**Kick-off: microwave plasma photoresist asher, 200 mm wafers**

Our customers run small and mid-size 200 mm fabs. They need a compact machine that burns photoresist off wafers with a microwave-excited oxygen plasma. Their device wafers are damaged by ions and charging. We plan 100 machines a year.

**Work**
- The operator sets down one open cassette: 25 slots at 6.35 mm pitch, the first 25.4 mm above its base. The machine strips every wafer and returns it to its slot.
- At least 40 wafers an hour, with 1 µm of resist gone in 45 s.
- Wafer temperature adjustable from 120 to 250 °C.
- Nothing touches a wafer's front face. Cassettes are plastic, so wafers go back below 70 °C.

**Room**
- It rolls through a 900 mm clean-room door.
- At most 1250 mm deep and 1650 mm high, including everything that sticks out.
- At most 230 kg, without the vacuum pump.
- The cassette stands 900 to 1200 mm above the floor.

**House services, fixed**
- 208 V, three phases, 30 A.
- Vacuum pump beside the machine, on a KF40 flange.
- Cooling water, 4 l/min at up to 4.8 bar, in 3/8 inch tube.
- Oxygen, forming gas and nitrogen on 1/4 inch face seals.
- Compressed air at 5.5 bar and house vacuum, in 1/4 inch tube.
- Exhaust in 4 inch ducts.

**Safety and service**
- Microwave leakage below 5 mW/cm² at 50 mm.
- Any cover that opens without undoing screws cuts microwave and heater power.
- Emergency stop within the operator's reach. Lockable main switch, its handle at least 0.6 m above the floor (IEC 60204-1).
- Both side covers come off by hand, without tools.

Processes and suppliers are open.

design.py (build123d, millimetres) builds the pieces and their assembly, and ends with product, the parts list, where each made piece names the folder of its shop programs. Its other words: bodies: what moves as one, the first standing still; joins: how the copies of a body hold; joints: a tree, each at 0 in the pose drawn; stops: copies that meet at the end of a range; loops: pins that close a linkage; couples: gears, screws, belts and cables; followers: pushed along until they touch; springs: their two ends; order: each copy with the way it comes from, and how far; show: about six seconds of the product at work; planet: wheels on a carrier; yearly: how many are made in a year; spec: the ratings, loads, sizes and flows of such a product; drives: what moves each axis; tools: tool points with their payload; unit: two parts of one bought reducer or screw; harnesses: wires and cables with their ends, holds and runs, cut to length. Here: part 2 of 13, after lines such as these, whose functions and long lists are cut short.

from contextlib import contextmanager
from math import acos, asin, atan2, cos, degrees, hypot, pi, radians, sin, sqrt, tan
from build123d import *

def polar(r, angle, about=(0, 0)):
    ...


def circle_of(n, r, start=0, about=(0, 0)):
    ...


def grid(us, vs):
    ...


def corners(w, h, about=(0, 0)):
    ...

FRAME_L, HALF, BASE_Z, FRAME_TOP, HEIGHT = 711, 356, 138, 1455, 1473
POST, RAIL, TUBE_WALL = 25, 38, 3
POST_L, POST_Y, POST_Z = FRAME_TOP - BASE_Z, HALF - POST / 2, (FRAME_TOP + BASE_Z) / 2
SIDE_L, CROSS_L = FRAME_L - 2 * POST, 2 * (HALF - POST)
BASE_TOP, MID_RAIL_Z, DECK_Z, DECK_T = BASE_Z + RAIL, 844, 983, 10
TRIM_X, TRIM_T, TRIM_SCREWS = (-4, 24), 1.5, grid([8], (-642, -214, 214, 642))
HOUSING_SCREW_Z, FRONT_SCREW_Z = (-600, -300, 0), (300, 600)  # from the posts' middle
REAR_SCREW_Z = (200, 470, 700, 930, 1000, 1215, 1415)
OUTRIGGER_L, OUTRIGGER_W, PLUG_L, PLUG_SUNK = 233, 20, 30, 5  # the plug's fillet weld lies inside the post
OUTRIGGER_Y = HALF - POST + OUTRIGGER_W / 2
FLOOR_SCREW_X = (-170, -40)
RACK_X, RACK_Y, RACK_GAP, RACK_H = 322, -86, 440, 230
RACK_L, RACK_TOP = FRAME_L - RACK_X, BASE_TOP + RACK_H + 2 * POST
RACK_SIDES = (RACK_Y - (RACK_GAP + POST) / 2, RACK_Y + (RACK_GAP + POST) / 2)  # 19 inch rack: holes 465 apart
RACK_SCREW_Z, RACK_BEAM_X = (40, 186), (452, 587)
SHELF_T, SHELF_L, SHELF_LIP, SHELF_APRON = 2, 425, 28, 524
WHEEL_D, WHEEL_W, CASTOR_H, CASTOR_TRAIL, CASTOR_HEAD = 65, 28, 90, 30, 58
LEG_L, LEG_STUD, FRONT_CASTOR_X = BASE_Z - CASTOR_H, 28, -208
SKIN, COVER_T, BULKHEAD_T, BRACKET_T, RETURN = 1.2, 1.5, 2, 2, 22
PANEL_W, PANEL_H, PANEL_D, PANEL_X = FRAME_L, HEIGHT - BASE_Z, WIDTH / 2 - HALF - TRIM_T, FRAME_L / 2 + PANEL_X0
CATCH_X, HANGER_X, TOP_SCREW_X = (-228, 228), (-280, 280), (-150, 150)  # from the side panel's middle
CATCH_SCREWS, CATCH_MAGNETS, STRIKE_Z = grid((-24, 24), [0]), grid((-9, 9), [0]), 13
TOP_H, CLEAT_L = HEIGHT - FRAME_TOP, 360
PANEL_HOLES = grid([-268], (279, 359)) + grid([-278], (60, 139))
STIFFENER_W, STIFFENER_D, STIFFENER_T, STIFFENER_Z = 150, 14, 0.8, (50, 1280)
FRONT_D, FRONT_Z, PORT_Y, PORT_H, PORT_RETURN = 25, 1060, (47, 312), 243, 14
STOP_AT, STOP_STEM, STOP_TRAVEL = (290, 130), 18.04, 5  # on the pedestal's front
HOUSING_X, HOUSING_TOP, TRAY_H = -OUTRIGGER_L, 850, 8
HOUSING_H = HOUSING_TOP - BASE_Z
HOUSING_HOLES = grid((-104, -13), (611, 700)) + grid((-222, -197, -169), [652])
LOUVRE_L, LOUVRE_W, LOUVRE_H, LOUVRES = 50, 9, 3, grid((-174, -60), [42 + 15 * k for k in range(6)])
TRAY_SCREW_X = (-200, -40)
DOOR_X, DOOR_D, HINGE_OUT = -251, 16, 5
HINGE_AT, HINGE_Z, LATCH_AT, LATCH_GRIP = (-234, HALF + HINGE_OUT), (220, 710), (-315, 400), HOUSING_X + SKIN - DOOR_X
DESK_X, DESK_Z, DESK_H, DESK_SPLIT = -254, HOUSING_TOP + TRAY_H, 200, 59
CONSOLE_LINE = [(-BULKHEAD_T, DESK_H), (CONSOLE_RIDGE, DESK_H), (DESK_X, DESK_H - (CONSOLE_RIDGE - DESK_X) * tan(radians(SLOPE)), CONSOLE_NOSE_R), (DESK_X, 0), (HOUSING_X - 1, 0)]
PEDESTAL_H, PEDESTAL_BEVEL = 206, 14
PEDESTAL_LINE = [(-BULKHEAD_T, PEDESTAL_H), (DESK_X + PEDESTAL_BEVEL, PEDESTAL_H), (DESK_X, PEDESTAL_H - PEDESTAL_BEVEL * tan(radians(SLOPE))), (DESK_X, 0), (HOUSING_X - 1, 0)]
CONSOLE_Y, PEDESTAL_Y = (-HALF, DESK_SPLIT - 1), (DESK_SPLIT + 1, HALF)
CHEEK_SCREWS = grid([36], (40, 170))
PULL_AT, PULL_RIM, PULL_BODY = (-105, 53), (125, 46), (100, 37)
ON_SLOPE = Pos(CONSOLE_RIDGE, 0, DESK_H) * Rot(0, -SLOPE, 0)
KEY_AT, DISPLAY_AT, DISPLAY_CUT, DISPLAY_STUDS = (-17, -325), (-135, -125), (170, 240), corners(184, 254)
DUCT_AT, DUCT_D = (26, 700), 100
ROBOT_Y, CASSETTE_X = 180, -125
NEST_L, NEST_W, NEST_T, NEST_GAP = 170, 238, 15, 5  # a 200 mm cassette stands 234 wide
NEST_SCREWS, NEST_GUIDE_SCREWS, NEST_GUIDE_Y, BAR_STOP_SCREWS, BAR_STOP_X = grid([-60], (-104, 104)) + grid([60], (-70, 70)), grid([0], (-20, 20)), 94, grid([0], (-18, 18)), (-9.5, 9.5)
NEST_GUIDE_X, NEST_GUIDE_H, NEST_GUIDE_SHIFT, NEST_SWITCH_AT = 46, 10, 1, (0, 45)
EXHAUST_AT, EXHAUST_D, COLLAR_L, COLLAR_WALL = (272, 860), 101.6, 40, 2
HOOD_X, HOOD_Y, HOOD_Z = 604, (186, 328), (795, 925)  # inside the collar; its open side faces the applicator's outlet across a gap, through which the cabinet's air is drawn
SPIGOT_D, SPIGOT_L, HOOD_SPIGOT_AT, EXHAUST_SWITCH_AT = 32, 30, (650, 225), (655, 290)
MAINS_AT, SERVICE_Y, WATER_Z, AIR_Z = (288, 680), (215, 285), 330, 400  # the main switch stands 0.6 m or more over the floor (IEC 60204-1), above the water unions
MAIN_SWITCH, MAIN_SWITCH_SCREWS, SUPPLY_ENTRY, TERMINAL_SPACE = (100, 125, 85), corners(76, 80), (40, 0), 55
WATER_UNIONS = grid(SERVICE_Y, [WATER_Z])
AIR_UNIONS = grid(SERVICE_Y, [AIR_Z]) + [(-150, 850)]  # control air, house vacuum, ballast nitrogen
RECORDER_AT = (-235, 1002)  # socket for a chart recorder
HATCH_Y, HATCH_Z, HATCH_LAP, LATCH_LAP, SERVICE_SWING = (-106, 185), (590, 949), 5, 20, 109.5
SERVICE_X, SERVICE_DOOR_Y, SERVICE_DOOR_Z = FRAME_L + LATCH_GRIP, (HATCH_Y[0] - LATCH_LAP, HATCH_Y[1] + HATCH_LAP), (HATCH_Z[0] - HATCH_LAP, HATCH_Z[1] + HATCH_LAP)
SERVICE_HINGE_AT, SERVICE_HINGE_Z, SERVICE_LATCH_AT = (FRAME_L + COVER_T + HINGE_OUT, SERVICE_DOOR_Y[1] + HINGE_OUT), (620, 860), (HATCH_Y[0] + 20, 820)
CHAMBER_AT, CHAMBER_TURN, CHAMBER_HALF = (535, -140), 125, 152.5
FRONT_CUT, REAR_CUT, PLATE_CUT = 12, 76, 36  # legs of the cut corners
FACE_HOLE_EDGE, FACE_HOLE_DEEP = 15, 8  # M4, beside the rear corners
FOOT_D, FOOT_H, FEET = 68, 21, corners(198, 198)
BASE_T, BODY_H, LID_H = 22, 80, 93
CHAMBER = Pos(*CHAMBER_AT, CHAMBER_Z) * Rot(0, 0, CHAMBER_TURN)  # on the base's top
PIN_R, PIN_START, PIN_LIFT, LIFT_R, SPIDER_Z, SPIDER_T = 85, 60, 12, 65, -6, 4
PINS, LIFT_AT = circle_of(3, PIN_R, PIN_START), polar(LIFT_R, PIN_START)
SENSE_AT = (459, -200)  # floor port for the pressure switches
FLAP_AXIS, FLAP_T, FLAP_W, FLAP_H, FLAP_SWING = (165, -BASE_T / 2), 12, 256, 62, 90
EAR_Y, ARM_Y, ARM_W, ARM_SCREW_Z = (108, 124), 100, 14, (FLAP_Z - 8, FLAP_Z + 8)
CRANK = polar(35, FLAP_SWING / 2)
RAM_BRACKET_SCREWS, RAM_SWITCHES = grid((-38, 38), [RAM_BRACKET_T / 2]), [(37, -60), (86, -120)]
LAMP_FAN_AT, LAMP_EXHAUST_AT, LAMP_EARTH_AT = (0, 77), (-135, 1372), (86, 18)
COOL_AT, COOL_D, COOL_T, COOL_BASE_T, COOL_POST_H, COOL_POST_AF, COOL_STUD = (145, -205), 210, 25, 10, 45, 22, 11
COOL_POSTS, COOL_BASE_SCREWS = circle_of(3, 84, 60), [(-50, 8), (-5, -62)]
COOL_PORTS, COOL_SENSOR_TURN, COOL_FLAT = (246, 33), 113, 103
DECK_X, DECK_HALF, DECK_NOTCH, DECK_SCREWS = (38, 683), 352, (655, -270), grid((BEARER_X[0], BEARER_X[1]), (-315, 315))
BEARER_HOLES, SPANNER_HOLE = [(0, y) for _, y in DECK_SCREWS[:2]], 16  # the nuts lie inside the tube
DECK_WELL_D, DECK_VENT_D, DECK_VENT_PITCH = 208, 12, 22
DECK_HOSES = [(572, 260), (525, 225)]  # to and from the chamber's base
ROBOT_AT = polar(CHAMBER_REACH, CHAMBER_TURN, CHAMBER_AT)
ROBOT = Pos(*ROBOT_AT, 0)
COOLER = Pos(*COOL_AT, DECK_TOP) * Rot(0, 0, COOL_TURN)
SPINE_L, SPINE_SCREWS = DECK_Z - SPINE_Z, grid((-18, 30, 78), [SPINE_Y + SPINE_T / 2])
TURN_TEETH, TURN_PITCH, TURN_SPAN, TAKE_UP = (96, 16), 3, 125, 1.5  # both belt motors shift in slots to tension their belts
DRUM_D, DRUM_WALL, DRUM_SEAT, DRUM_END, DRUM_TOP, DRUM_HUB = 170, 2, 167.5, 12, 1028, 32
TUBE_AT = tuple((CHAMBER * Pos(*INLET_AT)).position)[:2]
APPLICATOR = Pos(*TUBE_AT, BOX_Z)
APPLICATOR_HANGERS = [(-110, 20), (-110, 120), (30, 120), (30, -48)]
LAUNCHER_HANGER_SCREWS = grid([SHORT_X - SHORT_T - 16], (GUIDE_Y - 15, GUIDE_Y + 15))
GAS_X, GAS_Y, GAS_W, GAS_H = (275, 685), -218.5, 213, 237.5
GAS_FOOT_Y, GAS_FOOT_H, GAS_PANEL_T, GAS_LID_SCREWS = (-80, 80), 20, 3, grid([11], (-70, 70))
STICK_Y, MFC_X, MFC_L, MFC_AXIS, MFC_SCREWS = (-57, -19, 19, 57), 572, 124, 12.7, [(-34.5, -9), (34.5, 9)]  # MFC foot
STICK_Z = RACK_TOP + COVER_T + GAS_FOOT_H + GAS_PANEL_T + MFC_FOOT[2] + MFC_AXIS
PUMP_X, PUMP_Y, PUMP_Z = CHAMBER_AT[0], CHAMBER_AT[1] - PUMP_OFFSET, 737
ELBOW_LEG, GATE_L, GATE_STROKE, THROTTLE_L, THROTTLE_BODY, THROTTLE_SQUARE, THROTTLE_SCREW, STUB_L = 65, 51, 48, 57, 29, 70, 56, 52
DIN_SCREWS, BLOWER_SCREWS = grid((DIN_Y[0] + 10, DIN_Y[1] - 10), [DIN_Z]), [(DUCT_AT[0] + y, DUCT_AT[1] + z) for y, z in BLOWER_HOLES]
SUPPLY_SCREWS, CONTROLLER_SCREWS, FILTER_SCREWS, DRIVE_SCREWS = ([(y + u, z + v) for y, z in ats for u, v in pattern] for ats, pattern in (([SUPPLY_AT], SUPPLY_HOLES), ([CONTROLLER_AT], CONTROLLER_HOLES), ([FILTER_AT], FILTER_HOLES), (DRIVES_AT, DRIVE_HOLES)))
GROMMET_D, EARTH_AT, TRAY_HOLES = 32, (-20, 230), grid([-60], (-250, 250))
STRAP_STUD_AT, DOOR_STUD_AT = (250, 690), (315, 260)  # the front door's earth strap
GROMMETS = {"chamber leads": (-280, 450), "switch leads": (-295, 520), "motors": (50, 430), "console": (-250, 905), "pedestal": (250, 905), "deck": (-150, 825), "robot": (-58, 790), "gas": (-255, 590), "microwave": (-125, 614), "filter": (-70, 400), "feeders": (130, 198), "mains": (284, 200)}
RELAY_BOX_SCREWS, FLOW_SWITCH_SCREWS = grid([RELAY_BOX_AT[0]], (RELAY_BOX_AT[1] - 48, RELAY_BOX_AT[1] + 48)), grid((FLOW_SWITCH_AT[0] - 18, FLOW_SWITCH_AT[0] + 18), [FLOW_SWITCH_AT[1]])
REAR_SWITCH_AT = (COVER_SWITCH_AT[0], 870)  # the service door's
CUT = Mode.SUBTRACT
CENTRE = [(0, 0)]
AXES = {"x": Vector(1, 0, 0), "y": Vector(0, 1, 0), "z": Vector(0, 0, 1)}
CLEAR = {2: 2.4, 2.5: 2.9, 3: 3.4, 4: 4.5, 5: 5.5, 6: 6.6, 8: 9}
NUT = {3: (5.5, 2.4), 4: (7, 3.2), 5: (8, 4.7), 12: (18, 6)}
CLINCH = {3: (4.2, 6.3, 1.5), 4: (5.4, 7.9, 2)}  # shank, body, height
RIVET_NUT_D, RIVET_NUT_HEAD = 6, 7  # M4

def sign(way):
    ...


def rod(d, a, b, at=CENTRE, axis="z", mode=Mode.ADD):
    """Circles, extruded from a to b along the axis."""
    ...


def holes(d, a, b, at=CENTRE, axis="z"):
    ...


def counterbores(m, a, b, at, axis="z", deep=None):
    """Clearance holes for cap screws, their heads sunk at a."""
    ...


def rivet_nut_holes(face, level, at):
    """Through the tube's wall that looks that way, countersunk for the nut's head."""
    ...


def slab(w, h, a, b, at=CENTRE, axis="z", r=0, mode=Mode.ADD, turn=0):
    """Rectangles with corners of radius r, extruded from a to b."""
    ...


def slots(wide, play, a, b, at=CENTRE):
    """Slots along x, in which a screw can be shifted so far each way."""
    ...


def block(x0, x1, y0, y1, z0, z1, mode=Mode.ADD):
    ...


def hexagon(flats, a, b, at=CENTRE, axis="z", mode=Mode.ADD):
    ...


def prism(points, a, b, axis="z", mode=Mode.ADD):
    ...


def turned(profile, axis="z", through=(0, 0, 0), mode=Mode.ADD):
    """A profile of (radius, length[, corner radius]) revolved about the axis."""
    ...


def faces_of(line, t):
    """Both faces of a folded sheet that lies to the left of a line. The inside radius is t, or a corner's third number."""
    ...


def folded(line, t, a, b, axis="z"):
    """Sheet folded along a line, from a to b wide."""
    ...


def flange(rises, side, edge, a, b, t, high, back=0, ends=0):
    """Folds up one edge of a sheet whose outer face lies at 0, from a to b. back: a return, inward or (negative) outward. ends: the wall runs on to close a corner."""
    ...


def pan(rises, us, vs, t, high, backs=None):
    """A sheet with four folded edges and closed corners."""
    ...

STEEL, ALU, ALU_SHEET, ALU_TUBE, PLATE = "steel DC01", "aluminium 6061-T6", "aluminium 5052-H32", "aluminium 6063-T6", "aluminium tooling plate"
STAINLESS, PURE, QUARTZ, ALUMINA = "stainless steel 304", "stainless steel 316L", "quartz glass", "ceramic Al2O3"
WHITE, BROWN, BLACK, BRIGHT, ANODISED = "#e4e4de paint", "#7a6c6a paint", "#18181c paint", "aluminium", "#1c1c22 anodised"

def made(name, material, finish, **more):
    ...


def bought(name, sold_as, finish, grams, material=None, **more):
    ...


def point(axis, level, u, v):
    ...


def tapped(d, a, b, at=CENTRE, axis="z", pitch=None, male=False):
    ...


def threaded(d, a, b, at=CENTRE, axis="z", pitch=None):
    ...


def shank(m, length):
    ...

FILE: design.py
def make_button_screw(m, length):
    with BuildPart() as screw:
        turned(shank(m, length) + [(m / 2, 0), (0.95 * m, 0), (0.95 * m, 0.1 * m), (0.65 * m, 0.55 * m, 0.45 * m), (0, 0.55 * m)])
        hexagon(2 * m / 3, 0.15 * m, m, mode=CUT)
    return screw.part


def make_set_screw(m, length):
    with BuildPart() as screw:
        turned(shank(m, length) + [(m / 2, 0), (0, 0)])
        hexagon(m / 2, -min(0.58 * m, length / 2), 0, mode=CUT)
    return screw.part


def make_stud(m, length):
    with BuildPart() as stud:
        rod(m, -length, 0)
    return stud.part


def make_nut(m, flats=None, high=None):
    with BuildPart() as nut:
        hexagon(flats or NUT[m][0], 0, high or NUT[m][1])
        holes(m, 0, high or NUT[m][1])
    return nut.part


def make_clinch_nut(m):
    neck, d, high = CLINCH[m]
    with BuildPart() as nut:
        turned([(m / 2, -0.9), (neck / 2, -0.9), (neck / 2, 0), (d / 2, 0), (d / 2, high), (m / 2, high)])
    return nut.part


def make_rivet_nut():
    """As set: its neck has folded to a collar behind the wall."""
    r, head, collar, foot = RIVET_NUT_D / 2, RIVET_NUT_HEAD / 2, -TUBE_WALL - 1.2, -8.7
    with BuildPart() as nut:
        turned([(2.35, 0), (head, 0), (r, r - head), (r, -TUBE_WALL), (1.35 * r, -TUBE_WALL), (1.35 * r, collar), (r, collar), (r, foot), (2, foot), (2, collar), (2.35, collar)])
    return nut.part


def make_earth_stud():
    with BuildPart() as stud:
        turned([(0, 0), (2, 0), (2, 11.5), (1.55, 12), (0, 12)])
    return stud.part


def make_ring(bore, d, high):
    """A washer, a spacer or one ring of a ball bearing."""
    with BuildPart() as ring:
        rod(d, 0, high)
        holes(bore, 0, high)
    return ring.part


def make_dowel(d, length):
    with BuildPart() as dowel:
        rod(d, 0, length)
        chamfer(dowel.edges().filter_by(GeomType.CIRCLE), d / 10)
    return dowel.part


def make_o_ring(bore, cord):
    with BuildPart() as ring:
        Torus((bore + cord) / 2, cord / 2)
    return ring.part


def make_standoff(m, length, tail):
    with BuildPart() as standoff:
        hexagon(NUT[m][0], 0, length)
        rod(m, -tail, 0)
        holes(m, length - 2.5 * m, length)
    return standoff.part


# ======================================================================== Frame


def tube(w, h, a, b, axis):
    slab(w, h, a, b, axis=axis)
    slab(w - 2 * TUBE_WALL, h - 2 * TUBE_WALL, a, b, axis=axis, mode=CUT)


def along_rail(xs):
    return [(PANEL_X - FRAME_L / 2 + x, 0) for x in xs]


@made("Front post", ALU_TUBE, BRIGHT)
def make_front_post():
    with BuildPart() as post:
        tube(POST, POST, -POST_L / 2, POST_L / 2, "z")
        rivet_nut_holes("-y", -POST / 2, [(x - POST / 2, z) for x, z in TRIM_SCREWS])
        holes(CLEAR[4], -POST / 2, POST / 2, grid([0], HOUSING_SCREW_Z + FRONT_SCREW_Z), "x")
    return post.part


@made("Rear post", ALU_TUBE, BRIGHT)
def make_rear_post():
    with BuildPart() as post:
        tube(POST, POST, -POST_L / 2, POST_L / 2, "z")
        rivet_nut_holes("+x", POST / 2, [(0, z - POST_Z) for z in REAR_SCREW_Z])
    return post.part


@made("Post plug", ALU, BRIGHT, threads=tapped(12, 0, PLUG_L))
def make_post_plug():
    with BuildPart() as plug:
        slab(POST - 2 * TUBE_WALL, POST - 2 * TUBE_WALL, 0, PLUG_L)
        holes(12, 0, PLUG_L)
    return plug.part


@made("Side rail", ALU_TUBE, BRIGHT)
def make_side_rail():
    with BuildPart() as rail:
        tube(POST, RAIL, -SIDE_L / 2, SIDE_L / 2, "x")
    return rail.part


@made("Bottom rail", ALU_TUBE, BRIGHT)
def make_bottom_rail():
    with BuildPart() as rail:
        tube(POST, RAIL, -SIDE_L / 2, SIDE_L / 2, "x")
        holes(12.5, -POST / 2, 0, along_rail([x + u for x in CATCH_X for u, _ in CATCH_MAGNETS]), "y")
        holes(3, -POST / 2, 0, along_rail([x + u for x in CATCH_X for u, _ in CATCH_SCREWS]), "y")
    return rail.part


@made("Top rail", ALU_TUBE, BRIGHT)
def make_top_rail():
    with BuildPart() as rail:
        tube(POST, POST, -SIDE_L / 2, SIDE_L / 2, "x")
        holes(12, -POST / 2, 0, along_rail(CATCH_X), "y")
        holes(6, -POST / 2, POST / 2, along_rail(HANGER_X), "y")
        holes(CLEAR[4], -POST / 2, POST / 2, along_rail(TOP_SCREW_X))
    return rail.part


@made("Cross rail", ALU_TUBE, BRIGHT)
def make_cross_rail():
    with BuildPart() as rail:
        tube(POST, RAIL, -CROSS_L / 2, CROSS_L / 2, "y")
    return rail.part


@made("Top cross rail", ALU_TUBE, BRIGHT)
def make_top_cross_rail():
    with BuildPart() as rail:
        tube(POST, POST, -CROSS_L / 2, CROSS_L / 2, "y")
    return rail.part


@made("Outrigger", ALU, BRIGHT, threads=tapped(12, 0, RAIL, [(FRONT_CASTOR_X, 0)]))
def make_outrigger():
    with BuildPart() as bar:
        slab(OUTRIGGER_W, RAIL, -OUTRIGGER_L, 0, [(0, RAIL / 2)], "x")
        holes(12, 0, RAIL, [(FRONT_CASTOR_X, 0)])
        holes(4, RAIL - 10, RAIL, grid(FLOOR_SCREW_X, [0]))
    return bar.part


@made("Rack post", ALU_TUBE, BRIGHT)
def make_rack_post():
    with BuildPart() as post:
        tube(POST, POST, 0, RACK_H, "z")
        holes(CLEAR[5], -POST / 2, POST / 2, grid([0], RACK_SCREW_Z), "x")
    return post.part


@made("Rack rail", ALU_TUBE, BRIGHT)
def make_rack_rail():
    with BuildPart() as rail:
        tube(POST, POST, 0, RACK_L, "x")
    return rail.part


@made("Rack beam", ALU_TUBE, BRIGHT)
def make_rack_beam():
    with BuildPart() as beam:
        tube(POST, POST, -RACK_GAP / 2 - POST, RACK_GAP / 2 + POST, "y")
        holes(CLEAR[4], -POST / 2, POST / 2, [(0, GAS_Y + y - RACK_Y) for y in GAS_FOOT_Y])
    return beam.part


@made("Generator shelf", ALU_SHEET, BRIGHT)
def make_generator_shelf():
    neck = RACK_L + 2 * SHELF_T
    half = [(0, RACK_GAP / 2, 0), (neck, RACK_GAP / 2, 0), (neck, SHELF_APRON / 2, 2), (SHELF_L, SHELF_APRON / 2, 5)]
    with BuildPart() as shelf:
        prism([(x, -y, r) for x, y, r in half] + half[::-1], 0, SHELF_T)
        for side in ("-y", "+y"):
            flange("+z", side, sign(side) * RACK_GAP / 2, 0, RACK_L, SHELF_T, SHELF_LIP)
    return shelf.part


@made("Castor leg", "mild steel S235", "blackened steel", threads=threaded(12, LEG_L + 3, LEG_L + LEG_STUD))
def make_castor_leg():
    with BuildPart() as leg:
        slab(POST, POST, 0, LEG_L)
        turned([(0, LEG_L), (4.7, LEG_L), (4.7, LEG_L + 3), (6, LEG_L + 3), (6, LEG_L + LEG_STUD - 1), (5, LEG_L + LEG_STUD), (0, LEG_L + LEG_STUD)])
        holes(12, 0, 29)
    return leg.part


CASTOR = "swivel castor 65 x 28, polyurethane wheel, stem M12 x 25, 100 kg"
AXLE_AT = [(CASTOR_TRAIL, WHEEL_D / 2 - CASTOR_H)]


@bought("Castor head", CASTOR, "chrome", 90, "zinc steel", threads=threaded(12, 0, 25))
def make_castor_head():
    with BuildPart() as head:
        turned([(0, 25), (6, 25), (6, 0), (17, 0), (19, -3), (25, -3, 3), (26, -8), (6, -8), (6, -17.2), (9, -17.2), (9, -19), (0, -19)])
    return head.part


@bought("Castor dust ring", CASTOR, "black plastic", 6, "PP")
def make_castor_dust_ring():
    with BuildPart() as ring:
        turned([(26.2, -6), (CASTOR_HEAD / 2 + 2, -7, 2), (CASTOR_HEAD / 2 + 2, -13), (26.2, -13)])
    return ring.part


@bought("Castor fork", CASTOR, "zinc steel", 190, "zinc steel")
def make_castor_fork():
    (x, z), inner = AXLE_AT[0], WHEEL_W / 2 + 3
    with BuildPart() as fork:
        turned([(6.05, -8.05), (26.2, -8.05), (26.2, -13), (CASTOR_HEAD / 2, -13), (CASTOR_HEAD / 2, -17), (6.05, -17)])
        for side in (-1, 1):
            prism([(-21, -16), (21, -16), polar(14, 25, (x, z)), polar(14, 235, (x, z)), (-21, -30, 15)], side * inner, side * (inner + 2.5), "y")
            rod(28, side * inner, side * (inner + 2.5), AXLE_AT, "y")
            hexagon(12, side * inner, side * (inner + 7), AXLE_AT, "y")
        rod(8, -inner, inner, AXLE_AT, "y")
    return fork.part


@bought("Castor brake lever", CASTOR, "zinc steel", 20, "zinc steel")
def make_castor_brake_lever():
    (x, z), y = AXLE_AT[0], -WHEEL_W / 2 - 10
    with BuildPart() as lever:
        prism([(x - 26, z + 17), (x, z - 14, 8), (x + 26, z + 17), (x, z + 8)], y - 2, y, "y")
        for side in (-1, 1):
            prism([(x + side * 26, z + 17), (x + side * 10, z + 11.4), (x + side * 10, z + 9.4), (x + side * 26, z + 15)], y - 18, y, "y")
    return lever.part


@bought("Castor wheel", CASTOR, "#8e1b20 plastic", 110, "rubber PU")
def make_castor_wheel():
    r, w = WHEEL_D / 2, WHEEL_W / 2
    side = [(4.05, w + 2.8), (9, w + 2.8), (9, w - 3), (21, w - 3), (22, w), (r, w, 7)]
    with BuildPart() as wheel:
        turned(side + [(p[0], -p[1], *p[2:]) for p in side[::-1]], "y", point("y", 0, *AXLE_AT[0]))
    return wheel.part


# ======================================================================== Covers


@made("Side panel", STEEL, WHITE)
def make_side_panel():
    with BuildPart() as panel:
        pan("+y", (-PANEL_W / 2, PANEL_W / 2), (0, PANEL_H), SKIN, PANEL_D)
        holes(CLEAR[4], 0, SKIN, grid(CATCH_X, [STRIKE_Z]) + PANEL_HOLES, "y")
    return panel.part


@made("Hanger strip", STEEL, WHITE)
def make_hanger_strip():
    with BuildPart() as strip:
        folded([(PANEL_D, PANEL_H - 40), (PANEL_D, PANEL_H - SKIN), (5, PANEL_H - SKIN)], SKIN, HANGER_X[0] - 20, HANGER_X[1] + 20, "x")
        holes(CLEAR[6], PANEL_D - SKIN, PANEL_D, grid(HANGER_X, [POST_L - POST / 2 - 0.25]), "y")
    return strip.part


@made("Panel stiffener", STEEL, WHITE)
def make_panel_stiffener():
    with BuildPart() as channel:
        folded([(-STIFFENER_W / 2, STIFFENER_D), (-STIFFENER_W / 2, 0), (STIFFENER_W / 2, 0), (STIFFENER_W / 2, STIFFENER_D)], STIFFENER_T, 0, STIFFENER_Z[1] - STIFFENER_Z[0])
    return channel.part


@made("Catch strike", "free-cutting steel 11SMnPb30", "zinc steel")
def make_catch_strike():
    with BuildPart() as strike:
        rod(18, 0, PANEL_D - SKIN)
        holes(4, 0, 10)
    return strike.part


@bought("Magnetic catch", "flush magnetic catch 60 x 15, 60 N", "zinc steel", 25, "zinc steel")
def make_magnetic_catch():
    with BuildPart() as catch:
        slab(60, 15, 0, TRIM_T, r=3)
        rod(12, -14, 0, CATCH_MAGNETS)
        holes(CLEAR[3], 0, TRIM_T, CATCH_SCREWS)
    return catch.part


@bought("Round catch", "press-in magnetic catch, round 12 x 10, 30 N", "zinc steel", 8, "zinc steel")
def make_round_catch():
    with BuildPart() as catch:
        rod(12.09, -10, 0)
        rod(15, 0, TRIM_T)
    return catch.part


@bought("Hanger pin", "grooved drive pin for a 6 mm hole, 45 long", "stainless", 10, STAINLESS)
def make_hanger_pin():
    return make_dowel(6.09, 45)


@made("Post trim", ALU_SHEET, BLACK)
def make_post_trim():
    with BuildPart() as trim:
        block(*TRIM_X, -TRIM_T, 0, -POST_L / 2, HEIGHT - POST_Z)
        holes(CLEAR[4], -TRIM_T, 0, TRIM_SCREWS, "y")
    return trim.part


TOP_SCREWS = grid([PANEL_X + x for x in TOP_SCREW_X], (-POST_Y, POST_Y))


@made("Top cover", STEEL, WHITE)
def make_top_cover():
    with BuildPart() as cover:
        pan("-z", (0, FRAME_L), (-HALF, HALF), SKIN, TOP_H)
    return cover.part


@made("Top cleat", STEEL, WHITE)
def make_top_cleat():
    with BuildPart() as cleat:
        folded([(-RETURN, 0), (0, 0), (0, TOP_H - 3 * SKIN)], SKIN, -CLEAT_L / 2, CLEAT_L / 2, "x")
        holes(CLINCH[4][0], 0, SKIN, grid(TOP_SCREW_X, [SKIN - POST / 2]))
    return cleat.part


FRONT_SCREWS = grid((-POST_Y, POST_Y), [POST_Z + z - FRONT_Z for z in FRONT_SCREW_Z])


@made("Front panel", STEEL, WHITE)
def make_front_panel():
    high, bend, step_up, short = HEIGHT - FRONT_Z, 2 * SKIN, PEDESTAL_H - DESK_H, FRONT_D + PORT_RETURN
    with BuildPart() as panel:
        prism([(-HALF, 0), (PORT_Y[0], 0), (PORT_Y[0], PORT_H), (PORT_Y[1], PORT_H), (PORT_Y[1], step_up), (HALF, step_up), (HALF, high), (-HALF, high)], 0, SKIN, "x")
        for side, foot in (("-y", 0), ("+y", step_up)):
            flange("+x", side, sign(side) * HALF, foot + bend, high - bend, SKIN, FRONT_D, RETURN, bend)
        flange("+x", "+z", high, bend - HALF, HALF - bend, SKIN, FRONT_D)
        flange("+x", "-z", 0, bend - HALF, PORT_Y[0] - bend, SKIN, FRONT_D)
        flange("+x", "+y", PORT_Y[0], bend, PORT_H - bend, SKIN, FRONT_D, PORT_RETURN)  # the wafer port's reveals
        flange("+x", "-z", PORT_H, PORT_Y[0] + short, PORT_Y[1] - short, SKIN, FRONT_D, PORT_RETURN)  # stops short of the corners
        holes(CLINCH[4][0], FRONT_D - SKIN, FRONT_D, FRONT_SCREWS, "x")
    return panel.part


@made("Port jamb", STEEL, WHITE)
def make_port_jamb():
    with BuildPart() as jamb:
        folded([(SKIN, PORT_RETURN), (SKIN, 0), (FRONT_D, 0), (FRONT_D, PORT_RETURN)], SKIN, PEDESTAL_H - DESK_H, PORT_H, "z")
    return jamb.part


STOP_BUTTON = "emergency stop button 22 mm, 40 mm head, twist release, 2 NC"
STOP_POLES = (-5, 5)
STOP_TERMINALS = grid(STOP_POLES, (-14, 14))


@bought("Stop button", STOP_BUTTON, "black plastic", 14, "PA6", threads=threaded(22, -13, -0.5, pitch=1.5))
def make_stop_button():
    with BuildPart() as button:
        turned([(0, -13), (11, -13), (11, 0), (14.75, 0), (14.75, 11, 1.2), (0, 11)])
        holes(STOP_STEM + 0.3, 10 - STOP_TRAVEL, 11)
    return button.part


@bought("Stop button head", STOP_BUTTON, "#c0281e plastic", 14, "PA6")
def make_stop_button_head():
    with BuildPart() as head:
        turned([(0, 10.2), (STOP_STEM / 2, 10.2), (STOP_STEM / 2, 20), (20, 20, 1.5), (20, 39, 9.5), (0, 39)])
        with BuildSketch(Plane.XY.offset(39)):  # arrows that show the way to turn
            for angle in (0, 120, 240):
                SlotArc(CenterArc((0, 0), 7.6, angle, 60), 1.4)
                with Locations(polar(7.6, angle)):
                    RegularPolygon(2.8, 3, rotation=angle + 30)
        extrude(amount=-0.7, mode=CUT)
    return head.part


@bought("Stop button nut", STOP_BUTTON, "grey plastic", 4, "PA6", threads=tapped(22, -8, -2, pitch=1.5))
def make_stop_button_nut():
    with BuildPart() as nut:
        rod(29, -8, -2)
        holes(2.9, -8, -2, circle_of(12, 14.5))
        holes(22, -8, -2)
    return nut.part


@bought("Stop button contacts", STOP_BUTTON, "grey plastic", 28, "PA6")
def make_stop_button_contacts():
    with BuildPart() as contacts:
        slab(29.5, 29.5, -19, -13, r=2)
        slab(9.7, 38, -47, -19, grid(STOP_POLES, [0]))
        slab(4.5, 12, -41.25, -36.75, grid(STOP_POLES, (-19, 19)), mode=CUT)
        holes(6.5, -47, -44, STOP_TERMINALS)
        rod(5.5, -46, -44, STOP_TERMINALS)
        slab(5.5, 1, -46, -45.2, STOP_TERMINALS, mode=CUT)
    return contacts.part


def louvre_hood():
    l, w, h = LOUVRE_L / 2, LOUVRE_W / 2, LOUVRE_H
    with BuildPart() as hood:
        prism([(0, w), (-h, -w), (0, -w)], -l, l, "x")
        prism([(-l, 0), (h - l, -h), (l - h, -h), (l, 0)], -w, w, mode=Mode.INTERSECT)
    return hood.part


def plain_housing_side():
    with BuildPart() as side:
        block(HOUSING_X, -BULKHEAD_T, 0, SKIN, 0, HOUSING_H)
        for way, x in (("-x", HOUSING_X), ("+x", -BULKHEAD_T)):
            flange("+y", way, x, RAIL + 4, HOUSING_H - 2 * SKIN, SKIN, RETURN)
        flange("+y", "+z", HOUSING_H, HOUSING_X + 2 * SKIN, -BULKHEAD_T - 2 * SKIN, SKIN, RETURN)
        holes(4, 0, SKIN, HOUSING_HOLES, "y")
        holes(CLINCH[4][0], -BULKHEAD_T - SKIN, -BULKHEAD_T, [(POST / 2, POST_L / 2 + z) for z in HOUSING_SCREW_Z], "x")
        holes(CLINCH[4][0], HOUSING_H - SKIN, HOUSING_H, grid(TRAY_SCREW_X, [POST / 2]))
    return side.part


@made("Housing side right", STEEL, WHITE)
def make_housing_side_right():
    plain, hood = plain_housing_side(), louvre_hood()
    with BuildPart() as side:
        add(plain)
        for y, mode in ((0, Mode.ADD), (SKIN, CUT)):
            with Locations(*[(x, y, z) for x, z in LOUVRES]):
                add(hood, mode=mode)
    return side.part


def other_hand(piece):
    with BuildPart() as twin:
        mirror(piece, Plane.XZ)
    return twin.part


@made("Housing side left", STEEL, WHITE)
def make_housing_side_left():
    return other_hand(make_housing_side_right())


TRAY_SCREWS = grid(TRAY_SCREW_X, (-POST_Y, POST_Y))
FLOOR_SCREWS = grid(FLOOR_SCREW_X, (-OUTRIGGER_Y, OUTRIGGER_Y))


@made("Housing tray", STEEL, BLACK)
def make_housing_tray():
    with BuildPart() as tray:
        pan("+z", (HOUSING_X, -BULKHEAD_T), (-HALF, HALF), SKIN, TRAY_H)
        holes(CLEAR[4], 0, SKIN, TRAY_SCREWS)
        holes(40, 0, SKIN, TRAY_HOLES)  # for cables
    return tray.part


@made("Housing floor", ALU_SHEET, BRIGHT)
def make_housing_floor():
    with BuildPart() as floor:
        block(HOUSING_X, -BULKHEAD_T - 1, 3 - HALF, HALF - 3, 0, COVER_T)
        holes(CLEAR[4], 0, COVER_T, FLOOR_SCREWS)
        slab(120, 6, 0, COVER_T, grid([-115], range(-120, 121, 15)), r=2.5, mode=CUT)
    return floor.part


@made("Front door", STEEL, WHITE)
def make_front_door():
    with BuildPart() as door:
        pan("+x", (-HALF, HALF), (0, HOUSING_H), SKIN, DOOR_D)
        holes(19.2, 0, SKIN, [LATCH_AT], "x")
        holes(4, 0, SKIN, [DOOR_STUD_AT], "x")
    return door.part


HINGE = "weld-on hinge 10 x 60"


@bought("Hinge pin half", HINGE, WHITE, 25, "mild steel S235")
def make_hinge_pin_half():
    with BuildPart() as half:
        turned([(0, 0), (4.9, 0, 3), (4.9, 30), (2.95, 30), (2.95, 52), (0, 52)])
        prism([(1, -1), (3.5, -5), (9, -5), (4, 1)], 4, 29)
    return half.part


@bought("Hinge socket half", HINGE, WHITE, 18, "mild steel S235")
def make_hinge_socket_half():
    with BuildPart() as half:
        turned([(0, 30), (4.9, 30), (4.9, 60, 3), (0, 60)])
        prism([(-1, -1), (-3.5, -5), (-9, -5), (-4, 1)], 31, 56)
        holes(6, 30, 54)
    return half.part


LATCH = "quarter-turn cam latch 19 x 19, slotted, cam 30"


@bought("Latch body", LATCH, "chrome", 18, "zinc", threads=threaded(19, 0, -16, pitch=1))
def make_latch_body():
    with BuildPart() as body:
        turned([(6.5, 2), (10.5, 2), (11.5, 0), (9.5, 0), (9.5, 0.1 - LATCH_GRIP), (6.5, 0.1 - LATCH_GRIP)])
        holes(15.2, 0.5, 2)
    return body.part


@bought("Latch plug", LATCH, "chrome", 18, "zinc", threads=tapped(4, -LATCH_GRIP - 2, 8 - LATCH_GRIP))
def make_latch_plug():
    with BuildPart() as plug:
        rod(12.9, -LATCH_GRIP, 2)
        rod(15, 0.5, 2)
        slab(5.5, 5.5, -LATCH_GRIP - 2, -LATCH_GRIP)
        holes(4, -LATCH_GRIP - 2, 8 - LATCH_GRIP)
        slab(2, 11, 0, 2, mode=CUT)
    return plug.part


@bought("Latch cam", LATCH, "zinc steel", 8, "zinc steel")
def make_latch_cam():
    with BuildPart() as cam:
        slab(16, 38, -2, 0, [(0, -11)], r=6)
        slab(5.5, 5.5, -2, 0, mode=CUT)
    return cam.part


@bought("Panel nut", "panel nut M19 x 1", "zinc steel", 3, "zinc steel", threads=tapped(19, 0, 3, pitch=1))
def make_panel_nut():
    return make_nut(19, 22, 3)


@bought("Door buffer", "self-adhesive rubber buffer 12 x 17", "black rubber", 2, "rubber")
def make_door_buffer():
    with BuildPart() as buffer:
        turned([(0, 0), (6, 0), (5, HOUSING_X - DOOR_X - SKIN, 1), (0, HOUSING_X - DOOR_X - SKIN)])
    return buffer.part


@made("Console", STEEL, BROWN)
def make_console():
    with BuildPart() as console:
        folded(CONSOLE_LINE, SKIN, *CONSOLE_Y, "y")
        with BuildSketch(Plane(ON_SLOPE)):
            with Locations(KEY_AT):
                Circle(9.6)
            with Locations(DISPLAY_AT):
                RectangleRounded(*DISPLAY_CUT, 2)
                with Locations(*DISPLAY_STUDS):
                    Circle(CLEAR[4] / 2)
        extrude(amount=-SKIN, mode=CUT)
    return console.part


def cheek(line):
    """The end wall inside a folded desk, with a flange onto the bulkhead."""
    prism(faces_of(line, SKIN)[1] + [(line[-1][0], 0), (-BULKHEAD_T, 0)], 0, SKIN, "y")
    flange("+y", "+x", -BULKHEAD_T, 0, DESK_H - 10, SKIN, 48)
    holes(CLINCH[4][0], -BULKHEAD_T - SKIN, -BULKHEAD_T, CHEEK_SCREWS, "x")


@made("Console cheek right", STEEL, BROWN)
def make_console_cheek_right(pull=True):
    with BuildPart() as wall:
        cheek(CONSOLE_LINE)
        if pull:
            slab(PULL_BODY[0] + 0.2, PULL_BODY[1] + 0.2, 0, SKIN, [PULL_AT], "y", 1, CUT)
    return wall.part


@made("Console cheek left", STEEL, BROWN)
def make_console_cheek_left():
    return other_hand(make_console_cheek_right(pull=False))


@bought("Recessed pull", "snap-in recessed pull 125 x 46", "#14171c plastic", 35, "ABS")
def make_recessed_pull():
    with BuildPart() as pull:
        slab(*PULL_RIM, 0, 2.5, r=2)
        chamfer(pull.edges().group_by(Axis.Z)[-1], 1)
        slab(*PULL_BODY, -22, 0, r=2)
        slab(PULL_BODY[0] - 5, PULL_BODY[1] - 4, -20, 2.5, r=2, mode=CUT)
        for side in (-1, 1):
            prism([(side * (PULL_BODY[1] / 2 + y), z) for y, z in ((0, -SKIN), (0.6, -SKIN), (0, -7))], -20, 20, "x")
    return pull.part


KEY_SWITCH = "key switch 19 mm, off - on - start with spring return, two contacts, 24 V 2 A"


@bought("Key switch", KEY_SWITCH, "chrome", 33, "zinc", threads=threaded(19, 0, -12, pitch=1))
def make_key_switch():
    with BuildPart() as switch:
        turned([(0, -28), (8, -28), (8, -12), (9.5, -12), (9.5, 0), (12, 0), (12, 3), (11, 3), (11, 17, 1.5), (7, 17), (7, 4), (8, 4), (8, 2), (0, 2)])
    return switch.part


@bought("Key barrel", KEY_SWITCH, "chrome", 12, "zinc")
def make_key_barrel():
    with BuildPart() as barrel:
        turned([(0, 2), (7.95, 2), (7.95, 3.95), (6.95, 3.95), (6.95, 16), (0, 16)])
        slab(8, 1.6, 6, 16, mode=CUT)
    return barrel.part


@bought("Touch display", "flat electroluminescent touch display 10.4 inch, 24 V 15 W", "black plastic", 1100, "ABS", threads=threaded(4, 0, -10, DISPLAY_STUDS))
def make_touch_display():
    w, h = DISPLAY_CUT
    with BuildPart() as display:
        slab(w + 28, h + 28, 0, 3, r=5)
        slab(w - 12, h - 29, 2, 3, mode=CUT)
        slab(w - 1, h - 1, -32, 0, r=2)
        rod(4, -10, 0, DISPLAY_STUDS)
    return display.part


@made("Pedestal", STEEL, WHITE)
def make_pedestal():
    with BuildPart() as pedestal:
        folded(PEDESTAL_LINE, SKIN, *PEDESTAL_Y, "y")
        holes(CLINCH[4][0], PEDESTAL_H - SKIN, PEDESTAL_H, [(CASSETTE_X + x, ROBOT_Y + y) for x, y in NEST_SCREWS])
        holes(16, PEDESTAL_H - SKIN, PEDESTAL_H, [(CASSETTE_X + NEST_SWITCH_AT[0], ROBOT_Y + NEST_SWITCH_AT[1])])
        holes(22.3, DESK_X, DESK_X + SKIN, [STOP_AT], "x")
    return pedestal.part


@made("Pedestal cheek right", STEEL, WHITE)
def make_pedestal_cheek_right():
    with BuildPart() as wall:
        cheek(PEDESTAL_LINE)
    return wall.part


@made("Pedestal cheek left", STEEL, WHITE)
def make_pedestal_cheek_left():
    return other_hand(make_pedestal_cheek_right())


@made("Cassette nest", ALU, ANODISED, threads=tapped(8, 0, NEST_T, [NEST_SWITCH_AT], pitch=1))
def make_cassette_nest():
    with BuildPart() as nest:
        slab(NEST_L, NEST_W, 0, NEST_T, r=5)
        holes(CLEAR[4], 0, NEST_T, NEST_SCREWS)  # the heads stand beside the cassette's narrow end and between its walls
        holes(3, 0, NEST_T, [(NEST_GUIDE_X + x, side * NEST_GUIDE_Y) for side in (-1, 1) for _, x in NEST_GUIDE_SCREWS] + [(x, y) for x in BAR_STOP_X for _, y in BAR_STOP_SCREWS])
        holes(8, 0, NEST_T, [NEST_SWITCH_AT])
    return nest.part


GUIDE_SECTION, BAR_STOP_SECTION = [(-7, 0), (7, 0), (7, 5), (4, NEST_GUIDE_H), (-7, NEST_GUIDE_H)], [(-6, 0), (6, 0), (6, 3), (4, 6), (-4, 6), (-6, 3)]
NEST_GUIDE_L, BAR_STOP_L = 60, 56


@made("Cassette guide", "acetal (POM)", "black plastic")
def make_cassette_guide():
    """Two of these stand between the cassette's walls, ahead of its H-bar and under the blade's way; they are set 200 to 204 over their flanks."""
    with BuildPart() as guide:
        prism(GUIDE_SECTION, -NEST_GUIDE_L / 2, NEST_GUIDE_L / 2, "y")
        slots(CLEAR[3], NEST_GUIDE_SHIFT, 0, NEST_GUIDE_H, NEST_GUIDE_SCREWS)
    return guide.part


@made("Bar stop", "acetal (POM)", "black plastic")
def make_bar_stop():
    """Two of these take the H-bar of a 200 mm cassette between them."""
    with BuildPart() as stop:
        prism(BAR_STOP_SECTION, -BAR_STOP_L / 2, BAR_STOP_L / 2, "y")
        counterbores(3, 6, 0, BAR_STOP_SCREWS)
    return stop.part


@bought("Plasma photocell", "photodiode probe M8 x 1, plasma-on signal", "brass", 8, "brass", threads=threaded(8, 0, -22, pitch=1))
@bought("Presence sensor", "diffuse photoelectric sensor M8 x 1, 24 V", "brass", 12, "brass", threads=threaded(8, 0, -22, pitch=1))
def make_presence_sensor():
    with BuildPart() as sensor:
        rod(8, -22, 0)
        rod(4.5, -26, -22)
    return sensor.part


HOUSING_SCREWS = grid((-POST_Y, POST_Y), [POST_Z + z for z in HOUSING_SCREW_Z])


def desk_screws(ys):
    return [(y + way * u, DESK_Z + z) for y, way in zip(ys, (1, -1)) for u, z in CHEEK_SCREWS]

@made("Bulkhead", ALU_SHEET, BRIGHT)
def make_bulkhead():
    """The wall behind the front housing, and the mounting plate of the electrics."""
    with BuildPart() as wall:
        block(-BULKHEAD_T, 0, -HALF, HALF, BASE_TOP, DESK_Z + DESK_H)
        for d, at in ((CLEAR[4], HOUSING_SCREWS + desk_screws(CONSOLE_Y) + desk_screws(PEDESTAL_Y)), (CLINCH[4][0], DIN_SCREWS + DRIVE_SCREWS + FILTER_SCREWS + BLOWER_SCREWS), (CLINCH[3][0], CONTROLLER_SCREWS), (4, [STRAP_STUD_AT]), (CLEAR[3], SUPPLY_SCREWS), (DUCT_D - 4, [DUCT_AT]), (GROMMET_D, GROMMETS.values()), (CLEAR[5], [EARTH_AT])):
            holes(d, -BULKHEAD_T, 0, at, "x")
    return wall.part


REAR_SPLIT = DECK_Z - RAIL / 2
REAR_UPPER_SCREWS = grid((-POST_Y, POST_Y), [z for z in REAR_SCREW_Z if z > REAR_SPLIT])
REAR_LOWER_SCREWS = grid((-POST_Y, POST_Y), [z for z in REAR_SCREW_Z if z < REAR_SPLIT])[1:]


@made("Rear upper cover", ALU_SHEET, WHITE)
def make_rear_upper_cover():
    with BuildPart() as cover:
        block(0, COVER_T, -HALF, HALF, REAR_SPLIT + 0.5, FRAME_TOP)
        holes(CLEAR[4], 0, COVER_T, REAR_UPPER_SCREWS, "x")
        holes(10, 0, COVER_T, [RECORDER_AT], "x")
        holes(EXHAUST_D - 2 * COLLAR_WALL, 0, COVER_T, [LAMP_EXHAUST_AT], "x")
    return cover.part


@made("Rear lower cover", ALU_SHEET, WHITE)
def make_rear_lower_cover():
    sill, jamb = BASE_TOP + RACK_H, RACK_SIDES[1] + POST / 2
    apron_y, apron_z = RACK_Y + SHELF_APRON / 2 + 2, BASE_TOP + SHELF_T + 2  # a corner is cut away for the shelf's apron
    with BuildPart() as cover:
        prism([(-HALF, sill), (jamb, sill, 2), (jamb, apron_z), (apron_y, apron_z, 2), (apron_y, BASE_Z), (HALF, BASE_Z), (HALF, REAR_SPLIT - 0.5), (-HALF, REAR_SPLIT - 0.5)], 0, COVER_T, "x")
        for d, at in ((CLEAR[4], REAR_LOWER_SCREWS + on_deck(Pos(*MAINS_AT), MAIN_SWITCH_SCREWS) + corners(THROTTLE_SCREW, THROTTLE_SCREW, (PUMP_Y, PUMP_Z))), (60, [(PUMP_Y, PUMP_Z)]), (24, [(GAS_Y + y, STICK_Z) for y in STICK_Y]), (EXHAUST_D - 2 * COLLAR_WALL, [EXHAUST_AT]), (32.5, [MAINS_AT]), (14.5, WATER_UNIONS), (12.5, AIR_UNIONS)):
            holes(d, 0, COVER_T, at, "x")
        slab(HATCH_Y[1] - HATCH_Y[0], HATCH_Z[1] - HATCH_Z[0], 0, COVER_T, [(sum(HATCH_Y) / 2, sum(HATCH_Z) / 2)], "x", 5, CUT)
    return cover.part


@made("Service door", ALU_SHEET, WHITE)
def make_service_door():
    """Lays the applicator's cover open, and leaves all lines connected."""
    with BuildPart() as door:
        pan("-x", SERVICE_DOOR_Y, SERVICE_DOOR_Z, COVER_T, DOOR_D)
        holes(19.2, -COVER_T, 0, [SERVICE_LATCH_AT], "x")
        holes(CLEAR[4], -COVER_T, 0, [REAR_SWITCH_AT], "x")
    return door.part


@made("Interlock striker", ALU, BRIGHT)
def make_interlock_striker():
    length = LATCH_GRIP - COVER_T
    with BuildPart() as striker:
        turned([(0, 0), (5.5, 0), (5.5, length - 0.5), (5, length), (0, length)])
        holes(4, 0, 10)
    return striker.part


SERVICE_HINGE = "aluminium weld-on hinge 10 x 60 with stainless pin, left hand"


@bought("Service hinge pin half", SERVICE_HINGE, WHITE, 11, ALU_TUBE)
def make_service_hinge_pin_half():
    return other_hand(make_hinge_pin_half())


@bought("Service hinge socket half", SERVICE_HINGE, WHITE, 6, ALU_TUBE)
def make_service_hinge_socket_half():
    return other_hand(make_hinge_socket_half())


@made("Duct collar", ALU_TUBE, BRIGHT)
def make_duct_collar():
    """Takes a 4 inch duct."""
    with BuildPart() as collar:
        rod(EXHAUST_D, 0, COLLAR_L)
        holes(EXHAUST_D - 2 * COLLAR_WALL, 0, COLLAR_L)
    return collar.part


@made("Exhaust hood", ALU_SHEET, WHITE)
def make_exhaust_hood():
    """Takes the applicator's ozone and the gas box's air straight to the exhaust collar."""
    (y0, y1), (z0, z1), t, deep = HOOD_Y, HOOD_Z, COVER_T, FRAME_L - HOOD_X
    with BuildPart() as hood:
        block(0, t, y0, y1, z0, z1)
        flange("+x", "+y", y1, z0 + 2 * t, z1 - 2 * t, t, deep, ends=2 * t)
        for side, z in zip(("-z", "+z"), HOOD_Z):
            flange("+x", side, z, y0, y1 - 2 * t, t, deep, ends=t - 0.2)
        for d, (x, y) in ((SPIGOT_D - 2 * COLLAR_WALL, HOOD_SPIGOT_AT), (12.2, EXHAUST_SWITCH_AT)):
            holes(d, z0, z0 + t, [(x - HOOD_X, y)])
    return hood.part


@bought("Hose spigot", "aluminium weld-on hose nipple 32 x 30, with damper and worm clip", BRIGHT, 40, "aluminium 6061-T6")
def make_hose_spigot():
    """The damper, drawn open, sets the gas box's share of the exhaust."""
    r = SPIGOT_D / 2
    with BuildPart() as spigot:
        turned([(r - COLLAR_WALL, 0), (r, 0), (r, SPIGOT_L - 6), (r + 1, SPIGOT_L - 5), (r, SPIGOT_L), (r - COLLAR_WALL, SPIGOT_L)])
        rod(2 * (r - COLLAR_WALL) - 1, -0.5, 0.5, [(0, SPIGOT_L / 2)], "x")
        rod(3, 1 - r, r - 1, [(0, SPIGOT_L / 2)], "y")
    return spigot.part


@bought("Exhaust switch", "air pressure switch 20 to 300 Pa, closed by a suction of 40 Pa, port M12 x 1, 250 V 5 A", "black plastic", 70, "PA6", threads=threaded(12, 0, -10, pitch=1))
def make_exhaust_switch():
    with BuildPart() as switch:
        turned([(2, -10), (6, -10), (6, 0), (9, 0), (9, 4), (27, 4, 3), (27, 22, 3), (14, 22), (14, 34, 2), (0, 34), (0, 8), (2, 8)])
    return switch.part


# ======================================================================== Deck


def on_deck(place, points=CENTRE):
    return [tuple(where(place, *p)[:2]) for p in points]


def deck_openings():
    """The deck's holes, as (diameter, places)."""
    ram = CHAMBER * Pos(FLAP_AXIS[0] + CRANK[0], ARM_Y - ARM_W / 2, 0)
    return [(DECK_WELL_D, [CHAMBER_AT]), (28, [SENSE_AT]), (DRUM_D + 6, [ROBOT_AT]), (84, on_deck(ROBOT, [(-TURN_SPAN, 0)])), (60, [TUBE_AT]), (50, on_deck(ram)), (CLEAR[5], DECK_SCREWS + on_deck(ram, RAM_BRACKET_SCREWS)), (CLEAR[8], on_deck(CHAMBER, FEET)),
            (CLEAR[6], on_deck(ROBOT, SPINE_SCREWS)), (5, on_deck(COOLER, COOL_BASE_SCREWS) + on_deck(APPLICATOR, APPLICATOR_HANGERS + LAUNCHER_HANGER_SCREWS)),
            (22, on_deck(COOLER, [polar(COOL_FLAT + 22, angle) for angle in COOL_PORTS]) + DECK_HOSES), (4, RELAY_BOX_SCREWS + FLOW_SWITCH_SCREWS)]


@made("Deck", PLATE, BRIGHT)
def make_deck():
    (x0, x1), (xn, yn) = DECK_X, DECK_NOTCH
    solid = [(p, d / 2 + 14) for d, at in deck_openings() for p in at] + [(CHAMBER_AT, 186), (COOL_AT, 100)] + [(p, 60) for p in on_deck(ROBOT, SPINE_SCREWS)]
    field = [(x0 + 16 + DECK_VENT_PITCH * (i + j % 2 / 2), DECK_VENT_PITCH * j) for i in range(28) for j in range(-15, 16)]
    with BuildPart() as deck:
        prism([(x0, -DECK_HALF), (xn, -DECK_HALF), (xn, yn, 8), (x1, yn), (x1, DECK_HALF), (x0, DECK_HALF)], 0, DECK_T)
        for d, at in deck_openings():
            holes(d, 0, DECK_T, at)
        holes(DECK_VENT_D, 0, DECK_T, [(x, y) for x, y in field if (y < 60 or x < 200) and x < 470 and all(hypot(x - p[0], y - p[1]) > r for p, r in solid)])
    return deck.part


@made("Deck bearer", ALU_TUBE, BRIGHT)
def make_deck_bearer():
    with BuildPart() as bearer:
        tube(POST, RAIL, -CROSS_L / 2, CROSS_L / 2, "y")
        holes(CLEAR[5], 0, RAIL / 2, BEARER_HOLES)
        holes(SPANNER_HOLE, -RAIL / 2, 0, BEARER_HOLES)
    return bearer.part


# ======================================================================== Process chamber


def chamber_outline(near_cut, r=0):
    h = CHAMBER_HALF
    return [(h, FRONT_CUT - h), (h, h - FRONT_CUT), (h - FRONT_CUT, h), (near_cut - h, h, r), (-h, h - near_cut, r), (-h, REAR_CUT - h), (REAR_CUT - h, -h), (h - FRONT_CUT, -h)]


def face_holes(z):
    """Places on both sides of the four edges at the chamber's cut rear corners, their z pointing outward."""
    rim, places = [Vector(x, y, z) for x, y, *_ in chamber_outline(REAR_CUT)], []
    for k, side in grid(range(3, 7), (-1, 1)):
        along = (rim[k + side] - rim[k]).normalized()
        places.append(Plane(rim[k] + along * FACE_HOLE_EDGE, z_dir=along.cross(AXES["z"]) * side).location)
    return places


BODY_FACE_HOLES, LID_FACE_HOLES = face_holes(FACE_HOLE_EDGE), face_holes(LID_H - FACE_HOLE_EDGE)
LIFT_PORT = Pos(*LIFT_AT) * Rot(0, 0, PIN_START)


@made("Chamber foot", "phenolic laminate", "black plastic")
def make_chamber_foot():
    with BuildPart() as foot:
        rod(FOOT_D, 0, FOOT_H)
        holes(CLEAR[8], 0, FOOT_H)
    return foot.part
